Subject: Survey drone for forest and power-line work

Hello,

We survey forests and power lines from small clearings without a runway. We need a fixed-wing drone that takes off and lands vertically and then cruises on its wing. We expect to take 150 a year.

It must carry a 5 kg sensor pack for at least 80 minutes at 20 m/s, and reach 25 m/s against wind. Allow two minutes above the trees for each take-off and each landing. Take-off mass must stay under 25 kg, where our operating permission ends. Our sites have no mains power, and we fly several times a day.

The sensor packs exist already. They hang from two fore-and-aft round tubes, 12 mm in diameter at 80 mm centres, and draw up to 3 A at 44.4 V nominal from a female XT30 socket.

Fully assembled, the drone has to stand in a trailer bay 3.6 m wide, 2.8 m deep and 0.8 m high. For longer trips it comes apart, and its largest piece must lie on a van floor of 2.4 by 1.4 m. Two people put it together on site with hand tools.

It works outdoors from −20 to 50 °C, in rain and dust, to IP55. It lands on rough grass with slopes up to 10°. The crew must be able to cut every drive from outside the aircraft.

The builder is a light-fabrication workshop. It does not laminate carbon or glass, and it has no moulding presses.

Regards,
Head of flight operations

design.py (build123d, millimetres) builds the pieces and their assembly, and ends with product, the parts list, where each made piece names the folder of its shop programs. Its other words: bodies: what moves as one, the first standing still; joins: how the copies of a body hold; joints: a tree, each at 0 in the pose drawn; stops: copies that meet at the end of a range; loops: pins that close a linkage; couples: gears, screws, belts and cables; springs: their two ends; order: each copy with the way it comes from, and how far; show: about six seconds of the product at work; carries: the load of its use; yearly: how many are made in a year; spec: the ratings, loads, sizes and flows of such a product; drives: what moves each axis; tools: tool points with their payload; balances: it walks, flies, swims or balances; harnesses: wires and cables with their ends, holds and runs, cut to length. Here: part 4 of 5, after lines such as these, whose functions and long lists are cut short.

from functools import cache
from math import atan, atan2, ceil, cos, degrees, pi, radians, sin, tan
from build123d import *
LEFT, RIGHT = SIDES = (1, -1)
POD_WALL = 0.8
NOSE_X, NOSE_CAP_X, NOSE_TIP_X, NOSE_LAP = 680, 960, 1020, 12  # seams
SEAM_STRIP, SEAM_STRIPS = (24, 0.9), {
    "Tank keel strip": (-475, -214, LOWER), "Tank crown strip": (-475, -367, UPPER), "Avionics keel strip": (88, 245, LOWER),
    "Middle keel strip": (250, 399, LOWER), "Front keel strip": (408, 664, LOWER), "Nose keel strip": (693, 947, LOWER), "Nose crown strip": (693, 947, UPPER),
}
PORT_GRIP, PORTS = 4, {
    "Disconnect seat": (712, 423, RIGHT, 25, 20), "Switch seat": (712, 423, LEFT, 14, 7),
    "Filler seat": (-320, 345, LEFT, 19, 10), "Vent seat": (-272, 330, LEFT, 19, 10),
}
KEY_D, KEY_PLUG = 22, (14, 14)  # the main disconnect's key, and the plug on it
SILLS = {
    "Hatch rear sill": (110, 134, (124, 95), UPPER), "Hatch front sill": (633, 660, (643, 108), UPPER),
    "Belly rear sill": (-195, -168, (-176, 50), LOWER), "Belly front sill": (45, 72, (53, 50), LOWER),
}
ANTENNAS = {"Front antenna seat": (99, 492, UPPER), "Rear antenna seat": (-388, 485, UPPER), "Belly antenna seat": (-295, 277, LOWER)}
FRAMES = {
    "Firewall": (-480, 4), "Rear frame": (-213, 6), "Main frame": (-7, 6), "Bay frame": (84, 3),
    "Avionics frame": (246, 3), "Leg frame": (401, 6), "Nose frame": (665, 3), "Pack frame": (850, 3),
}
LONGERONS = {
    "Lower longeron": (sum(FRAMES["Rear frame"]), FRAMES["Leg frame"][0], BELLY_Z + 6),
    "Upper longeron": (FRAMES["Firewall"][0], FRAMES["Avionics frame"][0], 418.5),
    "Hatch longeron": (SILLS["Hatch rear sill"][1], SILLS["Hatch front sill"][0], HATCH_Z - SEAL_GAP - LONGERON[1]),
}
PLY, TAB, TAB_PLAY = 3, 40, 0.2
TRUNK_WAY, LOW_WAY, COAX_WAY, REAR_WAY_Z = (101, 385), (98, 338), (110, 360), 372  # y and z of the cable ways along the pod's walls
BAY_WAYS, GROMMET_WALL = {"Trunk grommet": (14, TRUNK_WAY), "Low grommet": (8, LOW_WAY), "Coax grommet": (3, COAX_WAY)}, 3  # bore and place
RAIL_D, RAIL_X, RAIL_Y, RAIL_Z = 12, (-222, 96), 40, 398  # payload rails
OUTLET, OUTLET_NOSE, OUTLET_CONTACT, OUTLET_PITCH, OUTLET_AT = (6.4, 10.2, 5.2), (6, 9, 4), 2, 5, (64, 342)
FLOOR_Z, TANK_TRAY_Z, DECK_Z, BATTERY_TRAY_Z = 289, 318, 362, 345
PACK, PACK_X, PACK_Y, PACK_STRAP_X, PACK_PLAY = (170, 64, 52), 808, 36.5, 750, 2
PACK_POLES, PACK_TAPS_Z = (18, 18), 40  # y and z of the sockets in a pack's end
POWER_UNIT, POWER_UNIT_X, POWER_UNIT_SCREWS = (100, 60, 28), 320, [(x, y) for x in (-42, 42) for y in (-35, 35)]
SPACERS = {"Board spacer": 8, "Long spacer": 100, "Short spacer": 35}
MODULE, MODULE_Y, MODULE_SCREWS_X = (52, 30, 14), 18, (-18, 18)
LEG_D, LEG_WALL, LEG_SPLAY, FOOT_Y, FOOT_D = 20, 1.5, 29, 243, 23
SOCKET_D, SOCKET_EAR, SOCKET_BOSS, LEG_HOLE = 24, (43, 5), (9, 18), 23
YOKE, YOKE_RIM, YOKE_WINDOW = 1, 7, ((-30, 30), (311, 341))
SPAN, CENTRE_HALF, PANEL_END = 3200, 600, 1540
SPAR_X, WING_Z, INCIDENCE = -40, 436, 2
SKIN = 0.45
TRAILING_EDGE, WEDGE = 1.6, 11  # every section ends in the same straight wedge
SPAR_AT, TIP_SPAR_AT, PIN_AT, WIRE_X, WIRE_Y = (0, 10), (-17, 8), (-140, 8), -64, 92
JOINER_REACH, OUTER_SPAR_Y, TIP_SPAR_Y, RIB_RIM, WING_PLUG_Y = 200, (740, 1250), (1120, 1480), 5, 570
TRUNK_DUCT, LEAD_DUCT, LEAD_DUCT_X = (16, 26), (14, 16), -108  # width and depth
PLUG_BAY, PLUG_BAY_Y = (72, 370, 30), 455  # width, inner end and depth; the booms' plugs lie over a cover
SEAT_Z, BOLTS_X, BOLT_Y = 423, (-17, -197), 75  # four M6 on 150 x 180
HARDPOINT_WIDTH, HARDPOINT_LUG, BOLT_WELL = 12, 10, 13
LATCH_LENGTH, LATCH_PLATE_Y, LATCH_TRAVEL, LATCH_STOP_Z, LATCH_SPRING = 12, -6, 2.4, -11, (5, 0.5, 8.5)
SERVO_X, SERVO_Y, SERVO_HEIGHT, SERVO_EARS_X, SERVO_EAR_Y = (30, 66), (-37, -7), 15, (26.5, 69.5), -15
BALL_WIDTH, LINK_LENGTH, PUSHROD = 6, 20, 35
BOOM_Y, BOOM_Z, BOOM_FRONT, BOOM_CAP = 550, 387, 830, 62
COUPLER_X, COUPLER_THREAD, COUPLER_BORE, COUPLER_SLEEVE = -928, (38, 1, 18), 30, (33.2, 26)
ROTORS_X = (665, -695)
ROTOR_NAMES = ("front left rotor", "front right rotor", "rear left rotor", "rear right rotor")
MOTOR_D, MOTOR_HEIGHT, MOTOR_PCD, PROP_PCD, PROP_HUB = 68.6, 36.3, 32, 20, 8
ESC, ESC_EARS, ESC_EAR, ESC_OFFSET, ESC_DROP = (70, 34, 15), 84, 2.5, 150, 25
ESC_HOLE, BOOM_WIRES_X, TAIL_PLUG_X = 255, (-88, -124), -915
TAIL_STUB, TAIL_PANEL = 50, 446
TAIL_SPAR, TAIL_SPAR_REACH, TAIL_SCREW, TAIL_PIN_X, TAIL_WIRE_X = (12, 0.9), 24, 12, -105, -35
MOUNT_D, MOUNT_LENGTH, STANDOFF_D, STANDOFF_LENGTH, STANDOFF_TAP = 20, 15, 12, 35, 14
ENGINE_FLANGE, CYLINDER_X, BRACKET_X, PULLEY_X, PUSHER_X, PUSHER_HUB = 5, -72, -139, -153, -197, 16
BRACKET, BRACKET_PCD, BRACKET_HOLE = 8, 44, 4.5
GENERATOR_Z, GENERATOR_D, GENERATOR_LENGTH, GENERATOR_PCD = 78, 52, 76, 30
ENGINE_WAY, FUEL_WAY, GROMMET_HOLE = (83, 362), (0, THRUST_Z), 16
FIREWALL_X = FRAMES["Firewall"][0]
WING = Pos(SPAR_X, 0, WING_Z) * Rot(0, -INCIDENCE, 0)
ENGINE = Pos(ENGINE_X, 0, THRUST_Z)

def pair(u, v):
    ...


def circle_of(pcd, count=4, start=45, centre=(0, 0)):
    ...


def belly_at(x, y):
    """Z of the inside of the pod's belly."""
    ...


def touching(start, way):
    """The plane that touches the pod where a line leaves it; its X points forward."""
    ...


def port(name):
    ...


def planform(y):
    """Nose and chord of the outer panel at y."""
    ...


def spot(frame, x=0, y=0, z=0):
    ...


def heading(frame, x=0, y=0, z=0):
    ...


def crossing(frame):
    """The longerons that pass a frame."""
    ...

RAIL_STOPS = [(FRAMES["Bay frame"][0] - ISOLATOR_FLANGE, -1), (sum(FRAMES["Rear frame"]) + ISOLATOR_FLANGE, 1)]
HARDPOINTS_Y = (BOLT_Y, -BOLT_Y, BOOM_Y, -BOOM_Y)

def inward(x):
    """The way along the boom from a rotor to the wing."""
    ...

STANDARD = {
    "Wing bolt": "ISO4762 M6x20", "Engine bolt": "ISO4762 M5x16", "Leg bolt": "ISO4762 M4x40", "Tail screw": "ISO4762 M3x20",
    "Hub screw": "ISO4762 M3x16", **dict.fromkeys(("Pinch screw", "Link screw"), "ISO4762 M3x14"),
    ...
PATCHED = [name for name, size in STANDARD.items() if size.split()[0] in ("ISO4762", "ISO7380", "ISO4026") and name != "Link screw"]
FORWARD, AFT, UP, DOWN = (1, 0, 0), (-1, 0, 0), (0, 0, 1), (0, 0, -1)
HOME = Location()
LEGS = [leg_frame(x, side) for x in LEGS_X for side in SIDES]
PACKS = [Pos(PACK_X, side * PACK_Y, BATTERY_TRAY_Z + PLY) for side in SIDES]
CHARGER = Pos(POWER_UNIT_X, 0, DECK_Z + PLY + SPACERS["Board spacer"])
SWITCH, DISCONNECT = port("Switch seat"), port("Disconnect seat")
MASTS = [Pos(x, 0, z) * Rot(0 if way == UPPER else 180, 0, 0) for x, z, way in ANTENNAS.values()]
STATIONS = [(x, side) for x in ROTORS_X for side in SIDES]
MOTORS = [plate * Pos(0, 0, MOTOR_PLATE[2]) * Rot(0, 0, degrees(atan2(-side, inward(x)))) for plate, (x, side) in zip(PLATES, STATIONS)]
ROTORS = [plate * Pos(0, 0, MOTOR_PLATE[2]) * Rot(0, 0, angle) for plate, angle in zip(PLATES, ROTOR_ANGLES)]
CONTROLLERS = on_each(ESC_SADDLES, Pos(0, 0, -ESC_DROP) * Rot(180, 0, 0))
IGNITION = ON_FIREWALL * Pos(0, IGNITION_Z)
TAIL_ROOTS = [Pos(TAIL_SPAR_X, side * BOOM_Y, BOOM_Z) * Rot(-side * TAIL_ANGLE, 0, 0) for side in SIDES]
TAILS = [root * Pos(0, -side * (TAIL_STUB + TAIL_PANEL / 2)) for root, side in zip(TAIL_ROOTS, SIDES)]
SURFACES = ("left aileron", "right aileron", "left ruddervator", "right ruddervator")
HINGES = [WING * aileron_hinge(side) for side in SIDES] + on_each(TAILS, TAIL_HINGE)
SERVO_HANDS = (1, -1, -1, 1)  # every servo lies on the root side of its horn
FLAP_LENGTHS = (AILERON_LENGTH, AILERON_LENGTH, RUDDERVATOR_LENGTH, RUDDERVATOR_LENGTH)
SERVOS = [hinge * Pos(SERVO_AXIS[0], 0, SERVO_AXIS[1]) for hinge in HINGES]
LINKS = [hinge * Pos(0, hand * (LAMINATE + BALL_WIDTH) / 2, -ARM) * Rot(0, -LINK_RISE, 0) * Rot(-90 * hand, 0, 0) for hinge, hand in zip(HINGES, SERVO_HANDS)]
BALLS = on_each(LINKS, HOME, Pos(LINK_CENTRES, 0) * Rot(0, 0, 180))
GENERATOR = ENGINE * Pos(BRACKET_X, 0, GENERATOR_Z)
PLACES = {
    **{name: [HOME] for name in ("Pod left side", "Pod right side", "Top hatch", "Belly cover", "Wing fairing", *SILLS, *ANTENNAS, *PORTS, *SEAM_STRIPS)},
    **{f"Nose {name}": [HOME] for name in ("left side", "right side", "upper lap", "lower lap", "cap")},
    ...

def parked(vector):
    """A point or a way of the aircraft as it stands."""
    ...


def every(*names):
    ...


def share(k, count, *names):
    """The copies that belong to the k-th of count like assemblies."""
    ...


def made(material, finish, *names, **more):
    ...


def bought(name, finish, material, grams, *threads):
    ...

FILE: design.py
def thread(d, start, end, male=False, pitch=None):
    return {"male": male, "d": d, "pitch": pitch or {3: 0.5, 4: 0.7, 5: 0.8, 6.35: 0.706, 8: 1.25}[d], "from": start, "to": end}


def thread_z(d, start, end, male=False, pitch=None, at=(0, 0)):
    return thread(d, (*at, start), (*at, end), male, pitch)


WHITE, BLACK, DARK = "#ecebee paint", "black plastic", "#34302f paint"  # the white is two-pack polyurethane, inside and out: it keeps petrol off the ASA
ALUMINIUM, TUBE = "aluminium 6061-T6", "aluminium 7075-T6"
STAINLESS = {"material": "stainless steel 304", "finish": "stainless steel"}
LIFT_MOTOR = "brushless outrunner motor 6218, 24N28P, 180 KV, 44.4 V 58 A 2685 W, sensorless"
PETROL_ENGINE = "two-stroke flat twin petrol engine 40 cc 3.5 kW with Hall sensor, carburettor, throttle actuator and silencers"
GENERATOR_UNIT = "brushless motor-generator 48 V 300 W"
MAIN_DISCONNECT = "sealed anti-spark battery disconnect 60 V 150 A, pull-out key with push-pull latch, auxiliary contact"
SERVO = "waterproof digital servo 7.4 V 1.8 N m, 2.4 A at stall, 300:1 steel gears, magnetic encoder, with 22 mm arm"
MODULE_THREADS = [thread_z(3, 0, 7, at=(x, 0)) for x in MODULE_SCREWS_X]
SKINS, NOSE_LAPS = ([name for name in PLACES if name.endswith(kind)] for kind in ("skin", " lap"))

PIECES = {
    **made("ASA", WHITE, "Pod left side", "Pod right side", "Top hatch", "Belly cover", "Nose left side", "Nose right side", "Wing fairing",
           *SKINS, "Aileron", "Ruddervator"),
    **made("PA12", WHITE, *ANTENNAS, *PORTS, "Nose cap", "Left wing tip", "Right wing tip", "Boom cap", "Boom pylon", "Controller saddle", "Left tail socket",
           "Right tail socket", "Left tail bridge", "Right tail bridge"),
    **made("PA12", BLACK, *SILLS, *SEAM_STRIPS, *NOSE_LAPS, "Hatch bow", "Latch housing", "Cover frame", "Plug cover", "Servo cover A", "Servo cover B"),
    **made("plywood", "varnished plywood", *list(FRAMES)[1:], *LONGERONS, "Front keelson", "Rear keelson", "Floor tray", "Equipment tray", "Tank tray",
           "Tank stop", "Battery tray", "Pack stop", "Fairing rib", "End rib", "Root rib", "Wing web", "Tail end rib", "Tail web"),
    **made("foam", "light grey foam", *[name for name in PLACES if name.endswith("core")]),
    **made("phenolic laminate", BLACK, "Firewall", "Avionics shelf", "Hinge rib", "Hinge knuckle", "Control horn"),
    **made(TUBE, WHITE, "Leg", "Boom", "Boom doubler", "Tail boom"),
    **made(TUBE, "black anodised aluminium", "Centre spar", "Rear spar", "Wing joiner", "Outer spar", "Tip spar", "Pin sleeve", "Tail spar", "Locating pin",
           "Leg yoke"),
    **made(ALUMINIUM, "anodised aluminium", "Payload rail", "Wing seat", "Leg socket", "Hardpoint", "Boom saddle", "Engine standoff", "Crank pulley",
           "Generator pulley", "Pusher washer"),
    **made(ALUMINIUM, "black anodised aluminium", "Motor clamp", "Motor plate", "Hub plate", "Coupler plug", "Generator bracket"),
    **made(ALUMINIUM, "black anodised aluminium", "Coupler socket", threads=[thread_z(COUPLER_THREAD[0], 0, COUPLER_THREAD[2], True, COUPLER_THREAD[1])]),
    **made(ALUMINIUM, "black anodised aluminium", "Coupler collar", threads=[thread_z(COUPLER_THREAD[0], COUPLER_THREAD[2], 0, False, COUPLER_THREAD[1])]),
    **made("stainless steel 304", "stainless steel", "Latch plate", "Latch spring", "Aileron hinge wire", "Ruddervator hinge wire"),
    **made("FR4", "green plastic", "Distribution board"),

    **{name: {"bought": size + " with nylon patch" * (name in PATCHED), **({} if "INSERT" in size else STAINLESS)} for name, size in STANDARD.items()},
    "Pushrod": {"bought": f"ROD M3x{PUSHROD}", **STAINLESS},
    "Rail washer": {"bought": f"NYLON M{RAIL_D}"},
    "Payload socket": bought("XT30 extension lead, female to male, AWG20", "yellow plastic", "PA6", 1),
    "Disconnect socket": bought(MAIN_DISCONNECT, BLACK, "PA6", 22, thread_z(20, 0, -9, True, 1)),
    "Disconnect key": bought(MAIN_DISCONNECT, BLACK, "PA6", 16),
    "Disconnect nut": bought("panel nut M20 x 1", BLACK, "PA6", 1, thread_z(20, 0, 3, pitch=1)),
    "Ignition switch": bought("sealed toggle switch 28 V 4 A with locking lever and M7 bush", BLACK, "PA6", 5, thread_z(7, -PORT_GRIP, 4, True, 0.75)),
    "Switch nut": bought("panel nut M7 x 0.75", "stainless steel", "stainless steel 304", 1, thread_z(7, 0, 2.5, pitch=0.75)),
    **{name: bought(f"hexagon spacer M3 x {length} male-female", "aluminium", ALUMINIUM, round(0.07 * length, 1), thread_z(3, 0, -7, True),
                    thread_z(3, length, length - 7)) for name, length in SPACERS.items()},
    "Firewall nut": bought("broaching nut M3 for laminate", "stainless steel", "stainless steel 304", 0.3, thread_z(3, 1.5, -1.5)),
    "Foot": bought("rubber tube cap 20 mm", "light grey rubber", "rubber EPDM", 5),
    "Boom grommet": bought("rubber grommet 14 x 16 for 1 mm walls", "black rubber", "rubber EPDM", 0.4),
    "Doubler grommet": bought("rubber grommet 14 x 16 for 2.5 mm walls", "black rubber", "rubber EPDM", 0.5),
    "Leg boot": bought(f"rubber grommet {LEG_D - 1} x {LEG_HOLE} for 1 mm walls", "white rubber", "rubber NBR", 1),
    "Rail plug": bought("rubber tube plug 12 x 1", "black rubber", "rubber NBR", 1),
    "Wing seal": bought("self-adhesive closed-cell NBR foam tape 4 x 1.5", "white foam", "foam", 2),
    "Firewall grommet": bought("rubber grommet 8 x 16 for 4 mm walls", "black rubber", "rubber NBR", 1.5),
    **{name: bought(f"rubber grommet {d} x {d + 2 * GROMMET_WALL:g} for 3 mm walls", "black rubber", "rubber NBR", 1) for name, (d, _) in BAY_WAYS.items()},
    "Well plug": bought(f"rubber blanking grommet {BOLT_WELL} mm", "white rubber", "rubber EPDM", 0.4),
    "Hatch seal": bought("self-adhesive closed-cell EPDM foam tape 4 x 3", "white foam", "foam", 3),
    "Rail isolator": bought("rubber isolator bush 12 x 18", "black rubber", "rubber NBR", 2),
    "Lift motor base": bought(LIFT_MOTOR, "black paint", ALUMINIUM, 34, *[thread_z(4, 0, 5, at=at) for at in circle_of(MOTOR_PCD, start=0)]),
    "Lift motor stator": bought(LIFT_MOTOR, "copper", "electrical steel M270-35A", 146),
    "Lift motor bearing": bought(LIFT_MOTOR, "steel", "stainless steel 420", 4),
    "Lift motor rotor": bought(LIFT_MOTOR, "black paint", ALUMINIUM, 104, *[thread_z(3, MOTOR_HEIGHT, 30, at=at) for at in pair(PROP_PCD / 2, 0)]),
    "Lift propeller CW": bought("carbon propeller 22 x 7.4 inch, clockwise", BLACK, "carbon fibre", 45),
    "Lift propeller CCW": bought("carbon propeller 22 x 7.4 inch, anticlockwise", BLACK, "carbon fibre", 45),
    "Pusher propeller": bought("carbon pusher propeller 20 x 10 inch, drilled for two drive pins", BLACK, "carbon fibre", 85),
    "Speed controller": bought("potted brushless speed controller ESC 12S 80 A, IP55", "aluminium", ALUMINIUM, 65),
    "Servo case": bought(SERVO, "black paint", ALUMINIUM, 38),
    "Servo arm": bought(SERVO, "black paint", ALUMINIUM, 4),
    "Link ball": bought("ball link M3", "stainless steel", "stainless steel 304", 0.9),
    "Link eye": bought("ball link M3", BLACK, "PA6-GF30", 0.6, thread(3, (LINK_LENGTH, 0, 0), (8, 0, 0))),
    "Engine crankcase": bought(PETROL_ENGINE, "aluminium", "aluminium A380", 270,
                               *[thread(4, (BRACKET_X, y, z), (BRACKET_X + 7, y, z)) for y, z in circle_of(BRACKET_PCD)]),
    "Engine crankshaft": bought(PETROL_ENGINE, "steel", "alloy steel 42CrMo4", 330, thread(8, (PUSHER_X - PUSHER_HUB - 17, 0, 0), (PUSHER_X - 12, 0, 0), True)),
    "Engine cylinder": bought(PETROL_ENGINE, DARK, "aluminium A380", 185),
    "Spark plug cap": bought(PETROL_ENGINE, "stainless steel", "stainless steel 304", 25),
    "Silencer": bought(PETROL_ENGINE, DARK, ALUMINIUM, 55),
    "Carburettor": bought(PETROL_ENGINE, "aluminium", "aluminium A380", 95),
    "Throttle actuator": bought(PETROL_ENGINE, BLACK, "PA6-GF30", 18),
    "Air filter": bought(PETROL_ENGINE, DARK, "PA6", 25),
    "Engine mount": bought("rubber bobbin mount 20 x 15 with two M5 studs", "black rubber", "rubber NBR", 14, thread_z(5, 0, -11, True),
                           thread_z(5, MOUNT_LENGTH, MOUNT_LENGTH + 10, True)),
    "Generator stator": bought(GENERATOR_UNIT, DARK, ALUMINIUM, 170, *[thread(4, (0, y, z), (7, y, z)) for y, z in circle_of(GENERATOR_PCD)]),
    "Generator rotor": bought(GENERATOR_UNIT, "steel", "stainless steel 420", 90),
    "Generator belt": bought("elastic V-ribbed belt 3 PJ 270", "black rubber", "rubber CR", 7),
    "Ignition module": bought("twin CDI ignition module 7.4 V 1 A", BLACK, "PA6-GF30", 110),
    "Fuel tank": bought("petrol tank 1.7 l with felt clunk, fill pipe and vent pipe", "white plastic", "HDPE", 125),
    "Fuel filler": bought("self-closing fuel filler valve, panel mount", "aluminium", ALUMINIUM, 7, thread_z(10, 0, -9, True, 1)),
    "Fuel vent": bought("roll-over tank vent valve with overboard spout, panel mount", "aluminium", ALUMINIUM, 7, thread_z(10, 0, -9, True, 1)),
    "Tank strap": bought("hook and loop strap 20 x 500", "black fabric", "fabric", 6),
    "Battery strap": bought("hook and loop strap 20 x 400", "black fabric", "fabric", 5),
    "Battery": bought("lithium battery pack 6S 22.2 V 9 Ah 25C with protection, thermistor, cell taps and AS150 sockets", "#27447a plastic", "PVC", 1180),
    "Power unit": bought("starter-generator controller 12S 300 W, starts with 40 A a phase, charges at up to 5 A and 49.2 V, with overvoltage trip, "
                         "cell balancer, thermistor inputs and CAN", "aluminium", ALUMINIUM, 200),
    "Autopilot": bought("autopilot 5 V 2.5 W with three IMUs and two barometers", "#e0701c plastic", "PC", 45),
    "Damping pad": bought("self-adhesive damping foam pad 54 x 30 x 4", "grey foam", "foam", 2),
    "Satellite receiver": bought("dual-antenna RTK satellite receiver 5 V 1 W", "black paint", ALUMINIUM, 28, *MODULE_THREADS),
    "Radio": bought("telemetry and control radio modem 900 MHz 5 V 4 W with a switched output", "#a02020 paint", ALUMINIUM, 30, *MODULE_THREADS),
    "Air data unit": bought("CAN airspeed sensor 5 V 0.3 W", BLACK, "PC", 16, *MODULE_THREADS),  # the heading comes from the two satellite antennas
    "Satellite antenna": bought("helix satellite antenna with SMA bulkhead", BLACK, "PC", 20, thread_z(6.35, 0, -15, True)),
    "Radio antenna": bought("elbow whip antenna 900 MHz with SMA bulkhead", BLACK, "PC", 22, thread_z(6.35, 0, -15, True)),
    "Antenna nut": bought("SMA bulkhead nut 1/4-36", "brass", "brass C360", 1, thread_z(6.35, 0, 2.5)),
    "Pitot probe": bought("pitot probe 4 x 60", "aluminium", ALUMINIUM, 4),
}

# ---------------------------------------------------------------- Joins


def join(how, pieces, others):
    return [[piece, other, how] for piece in pieces for other in others]


def matched(how, many, few):
    """Shares the first copies out evenly among the second."""
    return [[piece, few[k * len(few) // len(many)], how] for k, piece in enumerate(many)]


POD_SIDES, NOSE_SIDES = every("Pod left side", "Pod right side"), every("Nose left side", "Nose right side")
POD_STRIPS, NOSE_STRIPS = list(SEAM_STRIPS)[:-2], list(SEAM_STRIPS)[-2:]
COVER_CARRIERS = [*list(SILLS)[:2], "Hatch bow", *list(SILLS)[2:]]
CENTRE_SKINS = every("Centre lower skin", "Centre upper skin")
PANEL_SKINS = [every(f"{hand} wing lower skin", f"{hand} wing upper skin") for hand in ("Left", "Right")]
PANEL_SKINS += [["Left tail lower skin-1", "Tail upper skin-1"], ["Right tail lower skin-1", "Tail upper skin-2"]]
WEBS, PANEL_CORES = every("Wing web", "Tail web"), every("Left wing core", "Right wing core", "Left tail core", "Right tail core")
FLAPS, HINGE_WIRES = every("Aileron", "Ruddervator"), every("Aileron hinge wire", "Ruddervator hinge wire")
SERVO_FRAMES, PLUG_FRAMES = every("Cover frame")[:4], every("Cover frame")[4:]
SERVO_COVERS = ["Servo cover A-1", "Servo cover B-1", "Servo cover B-2", "Servo cover A-2"]
TIPS, TAIL_SOCKETS = every("Left wing tip", "Right wing tip"), every("Left tail socket", "Right tail socket")
BRIDGES = every("Left tail bridge", "Right tail bridge")
LIFT_PROPS = ["Lift propeller CW-1", "Lift propeller CCW-1", "Lift propeller CCW-2", "Lift propeller CW-2"]

JOINS = [
    *join("glue", every(*[name for name in FRAMES if name != "Pack frame"], *SILLS, *ANTENNAS, *POD_STRIPS, *NOSE_LAPS, "Wing seal"), POD_SIDES),
    *join("glue", every("Filler seat", "Vent seat"), POD_SIDES[:1]),
    *matched("glue", every("Front keelson", "Rear keelson"), 2 * POD_SIDES),
    *join("glue", every("Rear keelson"), every("Firewall", "Rear frame")),
    *join("glue", every("Front keelson"), ["Avionics frame-1", "Leg yoke-1", "Equipment tray-1"]),
    *matched("glue", every("Leg yoke"), every("Leg frame", "Rear frame")),
    *join("glue", ["Hatch bow-1"], every("Hatch longeron")),
    *[bond for name in LONGERONS for bond in matched("glue", every(name), POD_SIDES)],
    *[bond for frame in FRAMES for bond in join("glue", every(*crossing(frame)), every(frame))],
    *join("glue", ["Hatch seal-1"], every("Hatch longeron", "Hatch rear sill", "Hatch front sill")),
    [*POD_SIDES, "glue"],
    *join("glue", ["Floor tray-1"], every("Bay frame", "Avionics frame")),
    *join("glue", ["Tank tray-1"], every("Firewall", "Rear frame", "Rear keelson", "Tank stop")),
    *join("glue", ["Equipment tray-1"], every("Avionics frame", "Leg frame")),
    *join("glue", every(*NOSE_LAPS), ["Nose frame-1"]),
    *join("glue", ["Battery tray-1"], every("Nose frame", "Pack frame", "Pack stop")),
    ["Payload socket-1", "Bay frame-1", "glue"],
    *matched("glue", every("Rail pin"), every("Payload rail")),
    *matched("press", every("Rail plug"), every("Payload rail")),
    *matched("press", every("Rail isolator"), every("Bay frame", "Rear frame")),
    *matched("press", every("Rail isolator"), 2 * every("Payload rail")),
    *matched("press", every("Foot"), every("Leg")),
    *matched("press", every("Sill insert"), every(*COVER_CARRIERS)),  # all inserts are knurled and melted in
    *join("glue", every(*NOSE_LAPS, "Pack frame", "Nose cap", *NOSE_STRIPS), NOSE_SIDES),
    *matched("glue", every("Switch seat", "Disconnect seat"), NOSE_SIDES),
    [*NOSE_SIDES, "glue"],
    *matched("press", every("Saddle insert"), every("Controller saddle")),
    *matched("press", every("Tail insert"), [BRIDGES[0], *TAIL_SOCKETS, BRIDGES[1]]),
    [*BRIDGES, "glue"],
    ["Pitot probe-1", "Nose cap-1", "glue"],
    *join("press", every("Firewall nut"), ["Firewall-1"]),
    *join("glue", every("Drive pin"), ["Crank pulley-1"]),
    *join("glue", ["Damping pad-1"], ["Autopilot-1", "Avionics shelf-1"]),
    *matched("tie", every("Battery strap"), every("Battery")),  # all straps close by hook and loop
    *join("tie", every("Battery strap"), ["Battery tray-1"]),
    *join("tie", ["Tank strap-1"], every("Fuel tank", "Tank tray")),

    *join("glue", every("Centre core", "End rib"), CENTRE_SKINS),
    *join("glue", every("Centre core", "End rib", "Hardpoint"), ["Centre spar-1"]),
    *join("glue", every("Centre core", "Hardpoint"), ["Rear spar-1"]),
    *join("glue", every("End rib"), ["Centre core-1"]),
    *join("glue", PLUG_FRAMES, CENTRE_SKINS[:1]),
    *matched("glue", every("Tip spar"), every("Outer spar")),
    *join("glue", every("Fairing rib"), every("Wing fairing", "Centre upper skin")),
    *matched("glue", every("Latch housing"), every("End rib")),
    *matched("glue", every("Latch stop pin"), every("Latch housing")),
    *matched("glue", every("Outer spar"), every("Wing joiner")),
    *matched("glue", every("Locating pin"), every("Pin sleeve")),
    *[[*skins, "glue"] for skins in (CENTRE_SKINS, *PANEL_SKINS)],
    *matched("glue", every("Hinge rib"), WEBS),
    *matched("glue", every("Hinge rib"), HINGE_WIRES),
    *matched("glue", every("Hinge knuckle"), WEBS),
    *matched("glue", every("Control horn"), FLAPS),
    *matched("glue", every("Controller saddle"), 2 * every("Boom")),
]
for k, skins in enumerate(PANEL_SKINS):
    JOINS += join("glue", [WEBS[k], PANEL_CORES[k], *share(k, 4, "Hinge rib")], skins)
    JOINS += [*join("glue", [WEBS[k], SERVO_FRAMES[k]], [PANEL_CORES[k]]), [SERVO_FRAMES[k], skins[0], "glue"]]
for k in range(2):
    JOINS += join("glue", [*share(k, 2, "Root rib"), TIPS[k]], PANEL_SKINS[k])
    JOINS += join("glue", share(k, 2, "Root rib"), share(k, 2, "Wing joiner", "Pin sleeve"))
    JOINS += join("glue", share(k, 2, "Root rib", "Wing joiner", "Pin sleeve", "Outer spar", "Tip spar"), [PANEL_CORES[k]])
    JOINS += join("clamp", [*share(k, 2, "Boom saddle"), *share(k, 4, "Motor clamp"), *share(k + 2, 4, "Motor clamp")], share(k, 2, "Boom"))
    JOINS += join("glue", share(k, 2, "Boom cap", "Boom doubler", "Boom pylon", "Coupler socket"), share(k, 2, "Boom"))
    JOINS += join("glue", [*share(k, 2, "Coupler plug"), TAIL_SOCKETS[k]], share(k, 2, "Tail boom"))
    JOINS += join("glue", [PANEL_CORES[k + 2], *share(k, 2, "Tail end rib")], [*share(k, 2, "Tail spar"), *PANEL_SKINS[k + 2]])
JOINS += matched("glue", every("Tail pin"), every("Tail end rib"))

# ---------------------------------------------------------------- Bodies, joints and drives


def hinge_joint(name, frame, axis, on="airframe", **more):
    return {"name": name, "type": "hinge", "on": on, "moves": name, "at": parked(spot(frame)), "axis": parked(heading(frame, *axis)), **more}


BODIES = {
    "airframe": ["Pod left side-1"],  # with all that stands on rubber or comes off for transport
    "pusher": [*every("Engine crankshaft", "Crank pulley", "Drive pin", "Pusher propeller", "Pusher washer", "Pusher nut"), "Pulley set screw-1"],
    "generator": [*every("Generator rotor", "Generator pulley"), "Pulley set screw-2"],
}
JOINTS = [hinge_joint("pusher", ENGINE * Pos(BRACKET_X, 0), FORWARD), hinge_joint("generator", GENERATOR, FORWARD)]
DRIVES = [{"joint": "pusher", "by": every("Engine crankcase", "Engine crankshaft"), "rated": 2.5, "peak": 3.9, "speed": 7500 * 6}]
STOPS, LOOPS, SPRINGS = [], [], []

for k, name in enumerate(ROTOR_NAMES):
    BODIES[name] = [*share(k, 4, "Lift motor rotor", "Hub plate", "Hub screw"), LIFT_PROPS[k]]
    JOINTS.append(hinge_joint(name, ROTORS[k], UP))
    DRIVES.append({"joint": name, "by": share(k, 4, "Lift motor stator", "Lift motor rotor"), "rated": 1.5, "peak": 2.9, "speed": 6290 * 6})

for k, name in enumerate(SURFACES):
    BODIES[name] = [FLAPS[k], *share(k, 4, "Control horn"), *share(2 * k, 8, "Link ball", "Link screw", "Link nut")]
    BODIES[f"{name} rod"] = share(k, 4, "Pushrod", "Pushrod jam nut", "Link eye")  # its ball ends work in one plane, as hinges
    BODIES[f"{name} servo"] = [*share(k, 4, "Servo arm"), *share(2 * k + 1, 8, "Link ball", "Link screw", "Link nut")]
    JOINTS += [hinge_joint(name, HINGES[k], (0, 1, 0), range=(-28, 22) if "aileron" in name else (-20, 28)),
               hinge_joint(f"{name} rod", BALLS[2 * k], UP, on=name), hinge_joint(f"{name} servo", SERVOS[k], (0, 1, 0))]
    LOOPS.append({"between": [f"{name} rod", f"{name} servo"], "at": parked(spot(BALLS[2 * k + 1])), "axis": parked(heading(HINGES[k], y=1))})
    DRIVES.append({"joint": name, "by": share(k, 4, "Servo case", "Servo arm"), "rated": 0.6, "peak": 1.8, "speed": 400})

for k, name in enumerate(("left wing latch", "right wing latch")):
    seat = PLACES["Latch spring"][k]
    BODIES[name] = share(k, 2, "Latch plate")
    JOINTS.append({**hinge_joint(name, seat, UP, range=(0, LATCH_TRAVEL)), "type": "slide"})
    STOPS += [{"joint": name, "at": end, "between": share(k, 2, "Latch plate", "Latch stop pin")} for end in (0, LATCH_TRAVEL)]
    SPRINGS.append({"copy": f"Latch spring-{k + 1}", "from": [name, parked(spot(seat))], "to": ["airframe", parked(spot(seat, z=LATCH_SPRING[2]))]})

BODIES["disconnect key"] = ["Disconnect key-1"]
JOINTS.append({**hinge_joint("disconnect key", DISCONNECT, UP, range=(0, KEY_PLUG[1] + 6), comes_out=True), "type": "slide",
               "holds_by": every("Disconnect socket", "Disconnect key")})
STOPS.append({"joint": "disconnect key", "at": 0, "between": every("Disconnect key", "Disconnect socket")})

# ---------------------------------------------------------------- Order of assembly


def put(pieces, way=None, travel=40, path=(), **more):
    step = {"put": [pieces] if isinstance(pieces, str) else pieces, **more}
    if way:
        step.update({"from": parked(way), "travel": travel})
    if path:
        step["path"] = [parked(move) for move in path]
    return step


def drive_in(pieces, travel=25):
    """Screws, nuts and inserts come along their own axes; those that point the same way go in one step."""
    ways = {}
    for piece in pieces:
        name, _, number = piece.rpartition("-")
        ways.setdefault(tuple(round(v, 5) + 0 for v in heading(PLACES[name][int(number) - 1], z=1)), []).append(piece)
    return [put(some, way, travel) for way, some in ways.items()]


def group(name, steps, way=None, travel=300, **more):
    return [{"group": name, "steps": steps}, put(f"@{name}", way, travel, **more)]


def pod_steps():
    open_side = (0, RIGHT, 0)

    def with_inserts(name, *way, **more):
        return group(name.lower(), [put(f"{name}-1"), *drive_in(share(COVER_CARRIERS.index(name), 5, "Sill insert"))], *way, **more)

    def yokes(k):
        return [put(piece, way) for piece, way in zip(share(k, 2, "Leg yoke"), (AFT, FORWARD))]

    def seat(name):
        return put(f"{name}-1", heading(port(name), z=-1))

    def from_hatch(piece, wall):
        return put(piece, path=[heading(wall, z=-50), (-130, 0, 0), (0, 0, 200)])

    def mast(k, name, antenna):
        way = heading(MASTS[k], z=1)
        return group(f"mast {k + 1}", [put(f"{name}-1"), put(antenna, way), *drive_in(share(k, 3, "Antenna nut"))], way, 40)

    return [
        put("Pod left side-1"), put(every(*POD_STRIPS), open_side, 300), seat("Filler seat"), seat("Vent seat"),
        *drive_in(every("Fuel filler", "Fuel vent")), *drive_in(every("Valve nut")),
        *[step for name, (*_, way) in SILLS.items() for step in with_inserts(name, path=[(0, 0, -10 * way), (0, -300, 0)])],
        put(share(0, 2, *LONGERONS), open_side, 300),
        *group("aft frames", [
            put("Rear frame-1"), *yokes(1), put(every("Leg socket")[2:], AFT), put(every("Wing seat")[2:] + every("Rail isolator")[2:], FORWARD),
            *drive_in(share(1, 2, "Socket screw", "Seat screw")), put("Tank tray-1", AFT), put(every("Rear keelson"), AFT), put(every("Tank stop"), UP),
            *group("firewall", [put("Firewall-1"), *drive_in(every("Firewall nut"))], AFT, 40),
            put(every("Engine mount", "Firewall grommet"), AFT), *drive_in(every("Mount nut")),
            put("Fuel tank-1", UP, 160), put("Tank strap-1", in_place="threaded")], open_side),
        *group("main frame", [put("Main frame-1"), put(every("Wing seat")[:2], AFT), *drive_in(share(0, 2, "Seat screw"))], open_side),
        *group("avionics bay", [
            put("Floor tray-1"), put(share(0, 2, "Board spacer"), UP), *drive_in(share(0, 2, "Spacer nut")),
            put("Bay frame-1", AFT), put("Avionics frame-1", FORWARD), put(every("Rail isolator")[:2] + every(*BAY_WAYS, "Payload socket"), AFT)], open_side),
        *[put(every("Rail washer")[k::2], path=[(30 * way, 0, 0), (0, 0, 200)]) for k, (_, way) in enumerate(RAIL_STOPS)],
        put(every("Payload rail"), FORWARD, 330), *drive_in(every("Rail pin", "Rail plug")),
        *group("leg frame", [put("Leg frame-1"), *yokes(0), put(every("Leg socket")[:2], FORWARD), *drive_in(share(0, 2, "Socket screw"))], open_side),
        put(every("Front keelson"), UP, 300),
        *group("equipment tray", [put("Equipment tray-1"), put(share(1, 2, "Board spacer"), UP), *drive_in(share(1, 2, "Spacer nut"))], UP, 200),
        *group("battery bay", [put("Battery tray-1"), *[put(piece, FORWARD, 250) for piece in every("Nose frame", *NOSE_LAPS, "Pack frame")],
                               put(every("Pack stop", "Air data unit"), UP), *drive_in(every("Module screw")[4:])], open_side),
        put(share(1, 2, *LONGERONS), open_side, 60),
        put("Pod right side-1", open_side, 200), *with_inserts("Hatch bow", UP, 100),
        *[step for k, names in enumerate(zip(ANTENNAS, every("Satellite antenna", "Radio antenna"))) for step in mast(k, *names)],
        *drive_in(every("Leg boot")),
        *[step for k, leg in enumerate(LEGS) for step in (put(f"Leg-{k + 1}", heading(leg, z=-1), 90), put(f"Foot-{k + 1}", heading(leg, z=-1)))],
        *[put(share(k, 2, "Leg bolt"), path=[(62 * way, 0, 0), (0, 0, 300)]) for k, way in enumerate((-1, 1))],
        *group("nose", [put(NOSE_SIDES[0]), seat("Switch seat"), put(every("Nose cap", *NOSE_STRIPS), open_side, 150), put(NOSE_SIDES[1], open_side, 150),
                        seat("Disconnect seat")], FORWARD),
        from_hatch("Ignition switch-1", SWITCH), put(every("Disconnect socket", "Disconnect key"), heading(DISCONNECT, z=1)),
        from_hatch("Disconnect nut-1", DISCONNECT), *drive_in(every("Switch nut", "Pitot probe")),
    ]


def surface_steps(k):
    """A control surface on its wire, with the rear web that carries it."""
    hinge = HINGES[k]
    return [put(WEBS[k]), put(share(k, 4, "Hinge knuckle", "Hinge rib"), heading(hinge, x=-1)), put(FLAPS[k], heading(hinge, x=-1), 80),
            put(HINGE_WIRES[k], heading(hinge, y=1), FLAP_LENGTHS[k] + 20)]


def servo_steps(k):
    hinge, link = HINGES[k], LINKS[k]
    ends = [put(share(2 * k + end, 8, *names), heading(link, x=way)) for names in (["Pushrod jam nut"], ["Link eye", "Link ball"]) for end, way in enumerate((-1, 1))]
    return [
        put(share(k, 4, "Control horn"), heading(hinge, z=-1)),
        *group(f"{SURFACES[k]} servo", [put(SERVO_COVERS[k]), put(share(k, 4, "Servo case", "Servo arm"), heading(hinge, z=1)),
                                        *drive_in(share(k, 4, "Servo screw"))], heading(hinge, z=-1), 40),
        *drive_in(share(k, 6, "Servo cover screw")),
        *group(f"{SURFACES[k]} link", [put(share(k, 4, "Pushrod")), *ends], heading(hinge, y=SERVO_HANDS[k]), 15),
        *drive_in(share(k, 4, "Link screw")), *drive_in(share(k, 4, "Link nut")),
    ]


def centre_wing_steps():
    up, down = heading(WING, z=1), heading(WING, z=-1)
    steps = [put("Hardpoint-1"), put(every("Centre spar", "Rear spar"), (0, 1, 0), 700)]
    steps += [put(piece, (0, LEFT if y > 0 else RIGHT, 0), 650) for y, piece in zip(HARDPOINTS_Y[1:], every("Hardpoint")[1:])]
    for k, side in enumerate(SIDES):
        steps += group(f"latch {k + 1}", [
            put(share(k, 2, "Latch housing")), put(share(k, 2, "Latch spring"), down), put(share(k, 2, "Latch plate"), down),
            put(share(k, 2, "Latch stop pin"), (0, side, 0)), put(share(k, 2, "End rib"), (0, side, 0))], (0, side, 0), 40)
    steps += [put("Centre core-1", UP, 70), *group("centre skin", [put(CENTRE_SKINS[0]), put(PLUG_FRAMES, up)], down, 60), put(CENTRE_SKINS[1], up, 60),
              put(every("Fairing rib"), UP, 70), put("Wing fairing-1", UP, 80)]
    return [*group("centre wing", steps, UP, 150), *drive_in(share(0, 2, "Wing bolt"), 80)]


def boom_steps(k):
    def rotor(n, way):
        return group(ROTOR_NAMES[n], [
            put(share(n, 4, "Motor plate")), put(share(n, 4, "Lift motor base", "Lift motor stator", "Lift motor bearing", "Lift motor rotor"), UP),
            *drive_in(share(n, 4, "Motor screw")), put(share(n, 4, "Motor clamp"), DOWN), *drive_in(share(n, 4, "Plate screw"))], way)

    stations = (k, k + 2)
    steps = [put(share(k, 2, "Boom")), put(share(k, 2, "Boom saddle"), AFT, 950), *rotor(k, FORWARD), *rotor(k + 2, AFT),
             *drive_in(share(k, 2, "Saddle clocking screw") + [screw for n in stations for screw in share(n, 4, "Clamp clocking screw")]),
             *drive_in([screw for n in (*stations, 4 + k) for screw in share(n, 6, "Pinch screw")]),
             put(share(k, 2, "Boom cap"), FORWARD), put(share(k, 2, "Coupler socket"), AFT), put(share(k, 2, "Boom doubler"), UP),
             *drive_in(share(k, 2, "Boom grommet", "Doubler grommet")), put(share(k, 2, "Boom pylon"), UP)]
    for n in stations:
        steps += [put(share(n, 4, "Controller saddle"), DOWN), *drive_in(share(n, 4, "Saddle insert")), put(share(n, 4, "Speed controller"), DOWN),
                  *drive_in(share(n, 4, "Controller screw"))]
    return [*group(f"boom {k + 1}", steps, DOWN, 60), *drive_in(share(2 + k, 4, "Wing bolt"), 80)]


def tail_steps():
    steps = [put(BRIDGES[0]), put(BRIDGES[1], (0, RIGHT, 0))]
    for k, side in enumerate(SIDES):
        frame, skins = TAILS[k], PANEL_SKINS[k + 2]
        up, to_boom = heading(frame, z=1), heading(frame, y=side)
        panel = [put(share(k, 2, "Tail spar"))]
        panel += [put(share(2 * k + end, 4, name), heading(frame, y=way), 200) for name in ("Tail end rib", "Tail pin") for end, way in enumerate((-1, 1))]
        panel += [*drive_in([PANEL_CORES[k + 2]], 60), *group(SURFACES[k + 2], surface_steps(k + 2), AFT, 100),
                  *group(f"tail skin {k + 1}", [put(skins[0]), put(SERVO_FRAMES[k + 2], up)], heading(frame, z=-1), 60),
                  *servo_steps(k + 2), put(skins[1], up)]
        steps += group(f"tail panel {k + 1}", panel, to_boom, 40)
        steps += group(f"tail boom {k + 1}", [put(TAIL_SOCKETS[k]), put(share(k, 2, "Tail boom"), FORWARD, 200), put(share(k, 2, "Coupler collar"), FORWARD),
                                              put(share(k, 2, "Coupler plug"), FORWARD, 60)], to_boom, 40)
    steps += [*drive_in(every("Tail insert")), *drive_in(every("Tail screw"), 40)]
    return [*group("tail", steps, AFT, 40), *drive_in(every("Collar set screw"))]  # the collars are screwed home once the plugs are in


def outer_wing_steps(k):
    up, out = heading(WING, z=1), (0, SIDES[k], 0)
    steps = [put(share(k, 2, "Wing joiner"))]
    steps += [put(share(k, 2, name), out, 300) for name in ("Root rib", "Pin sleeve", "Outer spar", "Tip spar")]
    steps += [put(share(k, 2, "Locating pin"), (0, -SIDES[k], 0)), *drive_in([PANEL_CORES[k]], 70), *group(SURFACES[k], surface_steps(k), heading(HINGES[k], x=-1), 100),
              *group(f"wing skin {k + 1}", [put(PANEL_SKINS[k][0]), put(SERVO_FRAMES[k], up)], heading(WING, z=-1), 60),
              *servo_steps(k), put(TIPS[k], up), put(PANEL_SKINS[k][1], up, 60)]
    return group(f"outer wing {k + 1}", steps, out, 220, aside={f"Latch plate-{k + 1}": parked(heading(WING, z=LATCH_TRAVEL))})


ENGINE_STEPS = [
    put("Ignition module-1", AFT), *drive_in(every("Ignition screw")),
    put(every("Engine standoff"), AFT),
    put([copy for name, piece in PIECES.items() if piece.get("bought") == PETROL_ENGINE for copy in every(name)], AFT, 60),
    *drive_in(every("Engine bolt"), 20),
    *group("generator", [put("Generator bracket-1"), put(every("Generator stator", "Generator rotor"), FORWARD), *drive_in(every("Bracket screw")[4:])], AFT, 180),
    *drive_in(every("Bracket screw")[:4]), put(every("Crank pulley", "Generator pulley"), AFT, 90), *drive_in(every("Pulley set screw"), 12),
    *drive_in(every("Drive pin")), put("Generator belt-1", in_place="wound"),  # rolled over the pulleys' rims
]
AVIONICS_STEPS = [
    put("Distribution board-1", path=[(0, 0, 80), (40, 0, 0), (0, 0, 200)]), put(every("Long spacer"), UP, 250),
    put("Avionics shelf-1", UP, 150), put("Damping pad-1", UP, 150), put("Autopilot-1", UP, 150), put(every("Short spacer"), UP, 150),
    *group("top shelf", [put("Avionics shelf-2"), put(every("Satellite receiver", "Radio"), UP), *drive_in(every("Module screw")[:4])], UP, 150),
    *drive_in(every("Shelf screw")),
    put("Power unit-1", UP, 200), *drive_in(every("Power unit screw")),
    put(every("Battery"), path=[(-275, 0, 10.5), (0, 0, 200)],  # they slide in over the rear cleat, and drop behind it
        turn={"at": parked(spot(PACKS[0], PACK[0] / 2)), "axis": parked((0, 1, 0)), "angle": 2.2}),
    put(every("Battery strap"), in_place="threaded"), put("Wing seal-1", UP, 100),
]
LAST_STEPS = [
    put(every("Plug cover"), DOWN), *drive_in(share(2, 3, "Servo cover screw")),
    *drive_in(every("Well plug")), put("Hatch seal-1", UP, 120),  # laid from the roll as four butted strips
    put("Top hatch-1", UP, 120), put("Belly cover-1", path=[(0, 0, -18), (60, 0, 0), (0, 0, -60)]), *drive_in(every("Cover screw")),
    put(LIFT_PROPS, UP), put(every("Hub plate"), UP), *drive_in(every("Hub screw")),
    put("Pusher propeller-1", AFT), put("Pusher washer-1", AFT), *drive_in(every("Pusher nut")),
]
ORDER = [*pod_steps(), *ENGINE_STEPS, *AVIONICS_STEPS, *centre_wing_steps(), *boom_steps(0), *boom_steps(1), *tail_steps(),
         *outer_wing_steps(0), *outer_wing_steps(1), *LAST_STEPS]


# ---------------------------------------------------------------- Wiring

SPANWISE = (0, 1, 0)
ROTOR_AMPS, PHASE_AMPS = 25, 30  # for the two minutes of a take-off or landing at 23 kg; a still hover takes 21 A a rotor
HANDS = {LEFT: "L", RIGHT: "R"}
POWER_PLUGS = [("+5V_A", "+5V_A", "CURRENT", "VOLTAGE", "GND", "GND"), ("+5V_B", "+5V_B", None, None, "GND", "GND")]
ENGINE_PLUG, STOP_PLUG = ("THROTTLE", "+7V4_E", "GND", "IGNITION", "GND"), ("+7V4_E", "IGNITION", "LOOP", "GND")
PILOT_PLUG = ("AILERON_L", "TAIL_L", "FRONT_L", "REAR_L", "RUN", "AILERON_R", "TAIL_R", "FRONT_R", "REAR_R", "KILL", "THROTTLE", "GND")


def wing_plug(side):
    hand = HANDS[side]
    return f"AILERON_{hand}", f"+7V4_{hand}", "GND", f"TAIL_{hand}", f"+7V4_{hand}", "GND", f"ESC_FRONT_{hand}", "GND", f"ESC_REAR_{hand}", "GND"


def on_board(ref, **more):
    return {"board": "Distribution board-1", "ref": ref, **more}


def end(copy, by, at, out, row=None, frame=HOME, **more):
    return {**({"on": copy} if copy else {}), "by": by, "at": parked(spot(frame, *at)), "out": parked(heading(frame, *out)),
            **({"row": parked(heading(frame, *row))} if row else {}), **more}


def fork(at, along):
    return {"at": parked(at), "along": parked(along)}


def dab(copy, at, along, **more):
    """Silicone that beds a bundle in its hole."""
    return {"by": "glue", "on": copy, **fork(at, along), **more}


def tape(copy, at, along):
    return {"by": "tape", "on": copy, **fork(at, along)}


def run(*via, **more):
    return {"via": [parked(step) if isinstance(step, tuple) else step for step in via], **more}


def wires(nets, start, finish, sizes, amps, first=1, last=1):
    """Side by side, from pin first of one end to pin last of the other."""
    return [[net, f"{start}.{first + k}", f"{finish}.{last + k}", size, load] for k, (net, size, load) in enumerate(zip(nets, sizes, amps)) if net]


def data_wires(nets, start, finish, amps, size="AWG28"):
    colours = ["red" if "+" in (net or "") else "black" if net == "GND" else "white" for net in nets]
    return wires(nets, start, finish, [f"{size} silicone {colour}" for colour in colours], [0.01 if colour == "white" else amps for colour in colours])


def servo_wires(nets, start, finish, first=1, last=1):
    return wires(nets, start, finish, [f"AWG22 silicone {colour}" for colour in ("orange", "red", "brown")], (0.01, 1, 1), first, last)


def supply_wires(start, finish, size="AWG12", amps=ROTOR_AMPS, plus="VBUS", pin=2):
    return [["GND", f"{start}.1", f"{finish}.1", f"{size} silicone black", amps], [plus, f"{start}.2", f"{finish}.{pin}", f"{size} silicone red", amps]]


def command_wires(nets, start, finish, first, last):
    return wires(nets, start, finish, [f"AWG26 silicone {'black' if net == 'GND' else 'white'}" for net in nets], [0.01] * len(nets), first, last)


def controller_end(n, by, way, **more):
    return end(f"Speed controller-{n + 1}", by, (way * ESC[0] / 2, 0, 8.5), (way, 0, 0), SPANWISE, CONTROLLERS[n], pitch=7, **more)


def phase_wires(name, size, amps):
    return wires([f"{name} {phase}" for phase in "UVW"], "esc", "motor", [f"{size} silicone {colour}" for colour in ("black", "blue", "yellow")], 3 * [amps])


def servo_end(k):
    hand = SERVO_HANDS[k]
    return end(f"Servo case-{k + 1}", "lead", (2, hand * SERVO_Y[0], 2), (0, -hand, 0), FORWARD, SERVOS[k], pitch=1.8)


def in_wing(x, y, height):
    """So high over the lower skin."""
    nose, chord = planform(max(abs(y), CENTRE_HALF))
    return spot(WING, x, y, SKIN + height - TRAILING_EDGE / 2 - (x - nose + chord) * tan(radians(INCIDENCE)))


def in_frame(name, y, z, **more):
    x, thickness = FRAMES[name]
    lining = [f"{piece}-{1 + (y < 0)}" for piece, (_, way) in BAY_WAYS.items() if name == "Bay frame" and way[0] == abs(y)]
    return dab(lining[0] if lining else f"{name}-1", (x + thickness / 2, y, z), AFT, **more)


def on_wall(side, x, z, d, rise=0):
    """Tape that holds a bundle of this diameter on the pod's wall."""
    wall = touching((x, 0, z), (0, side, 0))
    return tape((NOSE_SIDES if x > NOSE_X else POD_SIDES)[side == RIGHT], spot(wall, z=-POD_WALL - d / 2 - 0.8), heading(wall, -1, -side * rise))


def pack_end(k, pole):
    return end(f"Battery-{k + 1}", "bullet", (-PACK[0] / 2, pole * PACK_POLES[0], PACK_POLES[1]), AFT, frame=PACKS[k], amps=150, mm2=16,
               keyed="red is a socket, black a pin")


def charger_end(by, at, out, **more):
    return end("Power unit-1", by, (*at, 12), out, (out[1], -out[0], 0), CHARGER, **more)

def battery_leads():
    def cable(net, start, finish, colour):
        return [net, f"{start}.1", f"{finish}.1", f"AWG6 silicone {colour}", 4 * ROTOR_AMPS]

    def terminal(x):
        return end("Disconnect socket-1", "solder", (x, -2, -20), DOWN, frame=DISCONNECT)

    def taps(k, side):
        nets = [f"{name}_{HANDS[side]}" for name in (*[f"CELL{n}" for n in range(7)], "NTC1", "NTC2")]
        return {"name": f"Cell taps {HANDS[side]}", "after": "Battery-1", "holds": {"wall": on_wall(side, 520, 382, 4), "nose": on_wall(side, 630, 382, 4)},
                "ends": {"unit": charger_end("JST XH 9", (POWER_UNIT[0] / 2, side * 15), FORWARD, keyed="reaches its own side only"),
                         "pack": end(f"Battery-{k + 1}", "JST XH 9", (-PACK[0] / 2, 0, PACK_TAPS_Z), AFT, SPANWISE, PACKS[k], keyed="reaches its own side only")},
                "runs": [run("unit", 200, "wall", 115, "nose", 135, (666, side * 92, 386), "pack", cover="braid")],
                "wires": wires(nets, "unit", "pack", ["AWG26 silicone white"] * len(nets), [0.2] * len(nets))}

    x, z = PACK_X - PACK[0] / 2 - 38, BATTERY_TRAY_Z + PLY + PACK_POLES[1]
    return [
        {"name": "Battery leads", "after": "Distribution board-1",
         "ends": {"plus": on_board("J1", out=UP), "minus": on_board("J2", out=UP), "key": terminal(-4.5), "pack": {**pack_end(0, LEFT), "after": "Battery strap-1"}},
         "holds": {**{name: in_frame("Avionics frame", side * 30, 346.2) for name, side in zip(("left", "right"), SIDES)},
                   "legs": in_frame("Leg frame", 0, YOKE_WINDOW[1][0] + 9.5), "keel": tape("Front keel strip-1", (520, 0, belly_at(520, 0) + 8), FORWARD),
                   "wall": on_wall(RIGHT, 625, 350, 7.2, -0.8), "tray": dab("Battery tray-1", (606, PACK_Y, BATTERY_TRAY_Z - 3.8), FORWARD)},
         "runs": [run("plus", 81, "left", 165, "legs"), run("minus", 81, "right", 165, "legs"), run("legs", 128, "keel", cover="braid"),
                  run("keel", 195, (575, -60, 292), "wall", 155, (666, -96, 400), (688, -70, 420), "key"), run("keel", 120, "tray", 120, (644, 44, 352), "pack")],
         "wires": [cable("VBAT", "plus", "key", "red"), cable("GND", "minus", "pack", "black")]},
        {"name": "Battery plus", "after": "Battery strap-1", "ends": {"pack": pack_end(1, RIGHT), "key": terminal(4.5)},
         "runs": [run("pack", 130, (x - 2, -48, z + 22), (x + 16, -46, z + 46), "key")], "wires": [cable("PACKS", "pack", "key", "red")]},
        {"name": "Series link", "after": "Battery strap-1", "ends": {"left": pack_end(0, RIGHT), "right": pack_end(1, LEFT)},
         "runs": [run("left", 76, (x, 0, z), "right")], "wires": [cable("MID", "left", "right", "yellow")]},
        *[taps(k, side) for k, side in enumerate(SIDES)]]


def stop_loop():
    """Key and ignition switch lie in series with the ignition's supply; the starter is enabled from behind them."""
    ring = FRAMES["Nose frame"][0] - 2.2
    return {
        "name": "Stop loop", "after": "Power unit-1",
        "ends": {"board": on_board("J15"), "unit": charger_end("JST XA 2", (10, -POWER_UNIT[1] / 2), (0, RIGHT, 0)),
                 "key": end("Disconnect socket-1", "solder", (0, 6, -20), DOWN, FORWARD, DISCONNECT, pitch=4),
                 "switch": end("Ignition switch-1", "solder", (0, 0, -18), DOWN, FORWARD, SWITCH, pitch=4)},
        "holds": {**{name: on_wall(RIGHT, x, 404, 4) for name, x in (("rear", 215), ("middle", 330), ("front", 470), ("nose", 600))},
                  **{name: tape("Nose frame-1", (ring, y, z), along) for name, y, z, along in (
                      ("right", -102, 446, (0, 0.4, 1)), ("top", 0, 519, SPANWISE), ("left", 102, 446, (0, 0.4, -1)))}},
        "runs": [run("board", 150, (158, -84, 350), "rear", 125, (247, -108, 404), "middle", 150, (404, -108, 404), "front", 135, "nose", 95, "right",
                     140, (ring, -66, 496), "top", 140, (ring, 66, 496), "left", 90, (684, 76, 420), "switch", cover="twisted"),
                 run("middle", 110, "unit", cover="twisted"), run("right", 90, (684, -74, 444), "key", cover="twisted")],
        "wires": [*[[net, start, finish, "AWG22 silicone red", 1] for net, start, finish in (
            ("+7V4_E", "board.1", "key.1"), ("KEYED", "key.2", "switch.1"), ("LOOP", "switch.2", "board.3"))],
            ["IGNITION", "board.2", "unit.1", "AWG22 silicone white", 0.01], ["GND", "board.4", "unit.2", "AWG22 silicone black", 0.01]]}


def wing_trunks(k, side):
    """Pod, centre wing and boom have a harness each. They plug together in the payload bay, and over a cover under the wing."""
    def boom(x, z=0):
        return x, side * BOOM_Y, BOOM_Z + z

    def wing(y, x=0, height=7):
        return in_wing(WIRE_X + x, side * y, height)

    def plugs(joint, out, mate, **more):
        kinds = {"front": "XT60", "signals": "Micro-Fit 2x5" if joint == "root" else "Micro-Fit 2x4", "rear": "XT60"}
        places = [(-62, side * (y - 2 - 11 * n), z - 3) if joint == "root" else wing(PLUG_BAY_Y, -12 * n, 13) for n in (-1, 0, 1)]
        return {f"{joint}_{name}": end(None, kind, at, out, UP, mates=f"{mate} {hand}.{joint}_{name}", keyed="one net on both XT60", **more)
                for (name, kind), at in zip(kinds.items(), places)}

    def tails(joint, hold, length):
        return [run(f"{joint}_{name}", length + 5 * (name == "signals"), hold) for name in ("front", "signals", "rear")]

    (y, z), nets, hand, out, inboard = TRUNK_WAY, wing_plug(side), HANDS[side], (0, side, 0), (0, -side, 0)
    front, rear = (x + inward(x) * ESC_HOLE for x in ROTORS_X)
    pod = {
        "name": f"Trunk {hand}", "after": "Distribution board-1",
        "ends": {**{name: on_board(f"J{3 + 2 * k + n}", keyed="one net on all outlets") for n, name in enumerate(("outer", "inner"))},
                 "signals": on_board(f"J{9 + k}", keyed="reaches its own side only"), **plugs("root", FORWARD, "Wing trunk", fitted_in_place=True)},
        "holds": {"bay": in_frame("Bay frame", side * y, z), "main": in_frame("Main frame", side * y, z)},
        "runs": [run("outer", 138, (160, side * 72, 372), "bay"), run("inner", 153, (162, side * 58, 378), "bay"), run("signals", 118, (132, side * 76, 354), "bay"),
                 run("bay", 92, "main", cover="braid"), *tails("root", "main", 47)],
        "wires": [*supply_wires("outer", "root_front"), *supply_wires("inner", "root_rear"), *servo_wires(nets[:3], "signals", "root_signals"),
                  *servo_wires(nets[3:6], "signals", "root_signals", 4, 4), *command_wires(nets[6:], "signals", "root_signals", 7, 7)]}
    centre = {
        "name": f"Wing trunk {hand}", "after": "@centre skin",
        "ends": {**plugs("root", AFT, "Trunk"), **plugs("boom", inboard, "Boom trunk"),
                 "wing": end(None, "JST SM 3", wing(WING_PLUG_Y, height=15), inboard, FORWARD, mates=f"Aileron lead {hand}.plug")},
        "holds": {"under": fork((SPAR_X + WIRE_X, side * (WIRE_Y - 7), SEAT_Z - 6), (0, side * 0.4, 1)), "inner": dab(CENTRE_SKINS[0], wing(170), out),
                  "middle": dab(CENTRE_SKINS[0], wing(270), out), "outer": dab(CENTRE_SKINS[0], wing(PLUG_BAY[1] + 5), out)},
        "runs": [*tails("root", "under", 58), run("under", 96, "inner", 100, "middle", 105, "outer", cover="braid"), *tails("boom", "outer", 70),
                 run("outer", 270, wing(420, -28, 22), wing(500, -30, 8), wing(520, 10, 25), "wing", cover="twisted")],
        "wires": [*supply_wires("root_front", "boom_front"), *supply_wires("root_rear", "boom_rear"), *servo_wires(nets[:3], "root_signals", "wing"),
                  *servo_wires(nets[3:6], "root_signals", "boom_signals", 4), *command_wires(nets[6:], "root_signals", "boom_signals", 7, 4)]}
    outboard = {
        "name": f"Boom trunk {hand}", "after": f"@boom {k + 1}",
        "ends": {**plugs("boom", out, "Wing trunk"), "front": controller_end(k, "solder", -1), "rear": controller_end(k + 2, "solder", 1),
                 "tail": end(None, "JST SM 3", boom(TAIL_PLUG_X), FORWARD, SPANWISE, mates=f"Tail lead {hand}.plug", fitted_in_place=True)},
        "holds": {"over": fork(wing(BOOM_Y - 45, height=15), out), "aft": fork(boom(rear + 50, 6), AFT)},
        "runs": [*tails("boom", "over", 40),
                 run("over", 688, wing(BOOM_Y - 16, 10, 17), boom(BOOM_WIRES_X[0], 37), boom(BOOM_WIRES_X[0], 17), boom(BOOM_WIRES_X[0] + 35, -8),
                     boom(front - 45, 5), boom(front, -17), boom(front + 30, -36), "front", cover="braid"),
                 run("over", 368, wing(BOOM_Y - 16, -12, 17), boom(BOOM_WIRES_X[1], 37), boom(BOOM_WIRES_X[1], 17), boom(BOOM_WIRES_X[1] - 35, -8),
                     "aft", cover="braid"),
                 run("aft", 135, boom(rear, -17), boom(rear - 30, -36), "rear", cover="braid"), run("aft", 580, boom(rear - 30, 6), "tail", cover="twisted")],
        "wires": [*supply_wires("boom_front", "front", pin=4), *supply_wires("boom_rear", "rear", pin=4), *servo_wires(nets[3:6], "boom_signals", "tail"),
                  *command_wires(nets[6:8], "boom_signals", "front", 4, 2), *command_wires(nets[8:], "boom_signals", "rear", 6, 2)]}
    return pod, centre, outboard


def motor_leads(n):
    x, side = STATIONS[n]
    way = [(x + inward(x) * along, side * (BOOM_Y - inboard), BOOM_Z + z) for along, inboard, z in ((36, 32, 16), (56, 28, -16))]
    return {"name": f"Phases {n + 1}", "after": f"Speed controller-{n + 1}", "runs": [run("motor", 125, *way, "esc")],
            "ends": {"motor": end(f"Lift motor base-{n + 1}", "lead", (30, 0, 2.4), (1, 0, -0.3), SPANWISE, MOTORS[n], pitch=4),
                     "esc": controller_end(n, "bullet", -inward(x))},
            "wires": phase_wires(f"M{n + 1}", "AWG14", PHASE_AMPS)}


def aileron_lead(k, side):
    """It lies loose in a lane of the core, so that a servo comes out under its cover with lead and plug."""
    rib = tape(f"Root rib-{k + 1}", in_wing(WIRE_X, side * (CENTRE_HALF + PLY / 2), RIB_RIM + 2.2), (0, side, 0))
    return {"name": f"Aileron lead {HANDS[side]}", "after": f"@{SURFACES[k]} servo", "holds": {"root": rib},
            "ends": {"plug": end(None, "JST SM 3", in_wing(WIRE_X, side * WING_PLUG_Y, 15), (0, side, 0), FORWARD, mates=f"Wing trunk {HANDS[side]}.wing"),
                     "servo": servo_end(k)},
            "runs": [run("plug", 25, "root", 555, *[in_wing(LEAD_DUCT_X, side * y, 6) for y in (660, 880, 1100)], "servo", cover="twisted")],
            "wires": servo_wires(wing_plug(side)[:3], "plug", "servo")}


def tail_lead(k, side):
    """Loose, like the aileron's."""
    way = [spot(TAIL_ROOTS[k], TAIL_WIRE_X + x, -side * y) for x, y in ((30, -4), (0, 18), (0, TAIL_STUB), (0, TAIL_STUB + 150))]
    return {"name": f"Tail lead {HANDS[side]}", "after": f"@tail boom {k + 1}",
            "ends": {"plug": end(None, "JST SM 3", (TAIL_PLUG_X, side * BOOM_Y, BOOM_Z), AFT, SPANWISE, mates=f"Boom trunk {HANDS[side]}.tail"),
                     "servo": servo_end(k + 2)},
            "runs": [run("plug", 610, *way, "servo", cover="twisted")], "wires": servo_wires(wing_plug(side)[3:6], "plug", "servo")}


def aft_holds(side, d):
    """Low along a wall, from the bay frame through the firewall."""
    return {"bay": in_frame("Bay frame", side * LOW_WAY[0], LOW_WAY[1]), "main": in_frame("Main frame", side * LOW_WAY[0], LOW_WAY[1]),
            "payload": on_wall(side, -108, 348, d, 0.15), "rear": in_frame("Rear frame", side * TRUNK_WAY[0], REAR_WAY_Z - 8),
            "tank": on_wall(side, -345, 374, d),
            "wall": dab(f"Firewall grommet-{1 + (side == RIGHT)}", (FIREWALL_X + 2, side * ENGINE_WAY[0], ENGINE_WAY[1]), AFT)}


AFT_RUN = ("bay", 92, "main", 110, "payload", 110, "rear", 138, "tank", 140, "wall")


def engine_trunk():
    return {
        "name": "Engine trunk", "after": "Distribution board-1", "holds": aft_holds(RIGHT, 6),
        "ends": {"signals": on_board("J11", fitted_in_place=True), "ignition": end("Ignition module-1", "JST XA 2", (22, -8, 15), UP, FORWARD, IGNITION),
                 "throttle": end("Throttle actuator-1", "JST XA 3", (-22, -37, 52), (0, RIGHT, 0), FORWARD, ENGINE)},
        "runs": [run("signals", 75, (122, -80, 334), "bay"), run(*AFT_RUN, cover="braid"),
                 run("wall", 125, (-504, -70, 396), (-510, -44, 432), "ignition", cover="braid"),
                 run("wall", 128, (-516, -76, 386), (-546, -60, 426), "throttle", cover="braid")],
        "wires": [*servo_wires(ENGINE_PLUG[:3], "signals", "throttle"),
                  *wires(ENGINE_PLUG[3:], "signals", "ignition", ("AWG22 silicone red", "AWG22 silicone black"), (1, 1), 4)]}


def generator_leads():
    def plug(out, mate, **more):
        return end(None, "Superseal 3", (FIREWALL_X - 9, 56, 408), out, SPANWISE, mates=mate, **more)

    half, phases = POWER_UNIT[1] / 2, phase_wires("G", "AWG16", 6)
    return [
        {"name": "Generator phases", "after": "@generator", "runs": [run("motor", 140, (-552, 42, 462), (-504, 56, 456), "esc", cover="braid")], "wires": phases,
         "ends": {"motor": end("Generator stator-1", "lead", (GENERATOR_LENGTH, 13, 0), (1, 0.6, 0), UP, GENERATOR, pitch=3), "esc": plug(UP, "Generator trunk.motor")}},
        {"name": "Generator trunk", "after": "Power unit-1", "holds": {**aft_holds(LEFT, 7), "side": on_wall(LEFT, 180, 350, 7, -0.2)}, "wires": phases,
         "ends": {"esc": charger_end("MR30", (-10, half), (0, LEFT, 0), fitted_in_place=True), "motor": plug(DOWN, "Generator phases.esc")},
         "runs": [run("esc", 175, (248, 96, 376), "side", 105, *AFT_RUN, 80, (-504, 72, 356), "motor", cover="braid")]},
        {"name": "Charging lead", "after": "Power unit-1", "ends": {"board": on_board("J7"), "unit": charger_end("XT30", (-20, -half), (0, RIGHT, 0))},
         "holds": {"frame": in_frame("Avionics frame", -90, DECK_Z + 2.8)}, "runs": [run("board", 130, (166, -94, 338), "frame", 90, "unit", cover="twisted")],
         "wires": supply_wires("board", "unit", "AWG16", 5, "GENERATOR")}]


def payload_lead():
    return {"name": "Payload lead", "after": "Distribution board-1", "runs": [run("board", 55, "socket", cover="twisted")],
            "ends": {"board": on_board("J8", keyed="reaches its own side only"),
                     "socket": end("Payload socket-1", "lead", (OUTLET[0], 0, 0), FORWARD, SPANWISE, PLACES["Payload socket"][0], pitch=OUTLET_PITCH)},
            "wires": supply_wires("board", "socket", "AWG20", 3, "PAYLOAD")}


def lead(name, after, kind, d, start, finish, *via, **holds):
    """One ready-made cable or hose."""
    return {"name": name, "after": after, "ends": {"a": start, "b": finish}, "holds": holds, "runs": [run("a", *via, "b")],
            "cables": [{"kind": kind, "d": d, "from": "a", "to": "b"}]}
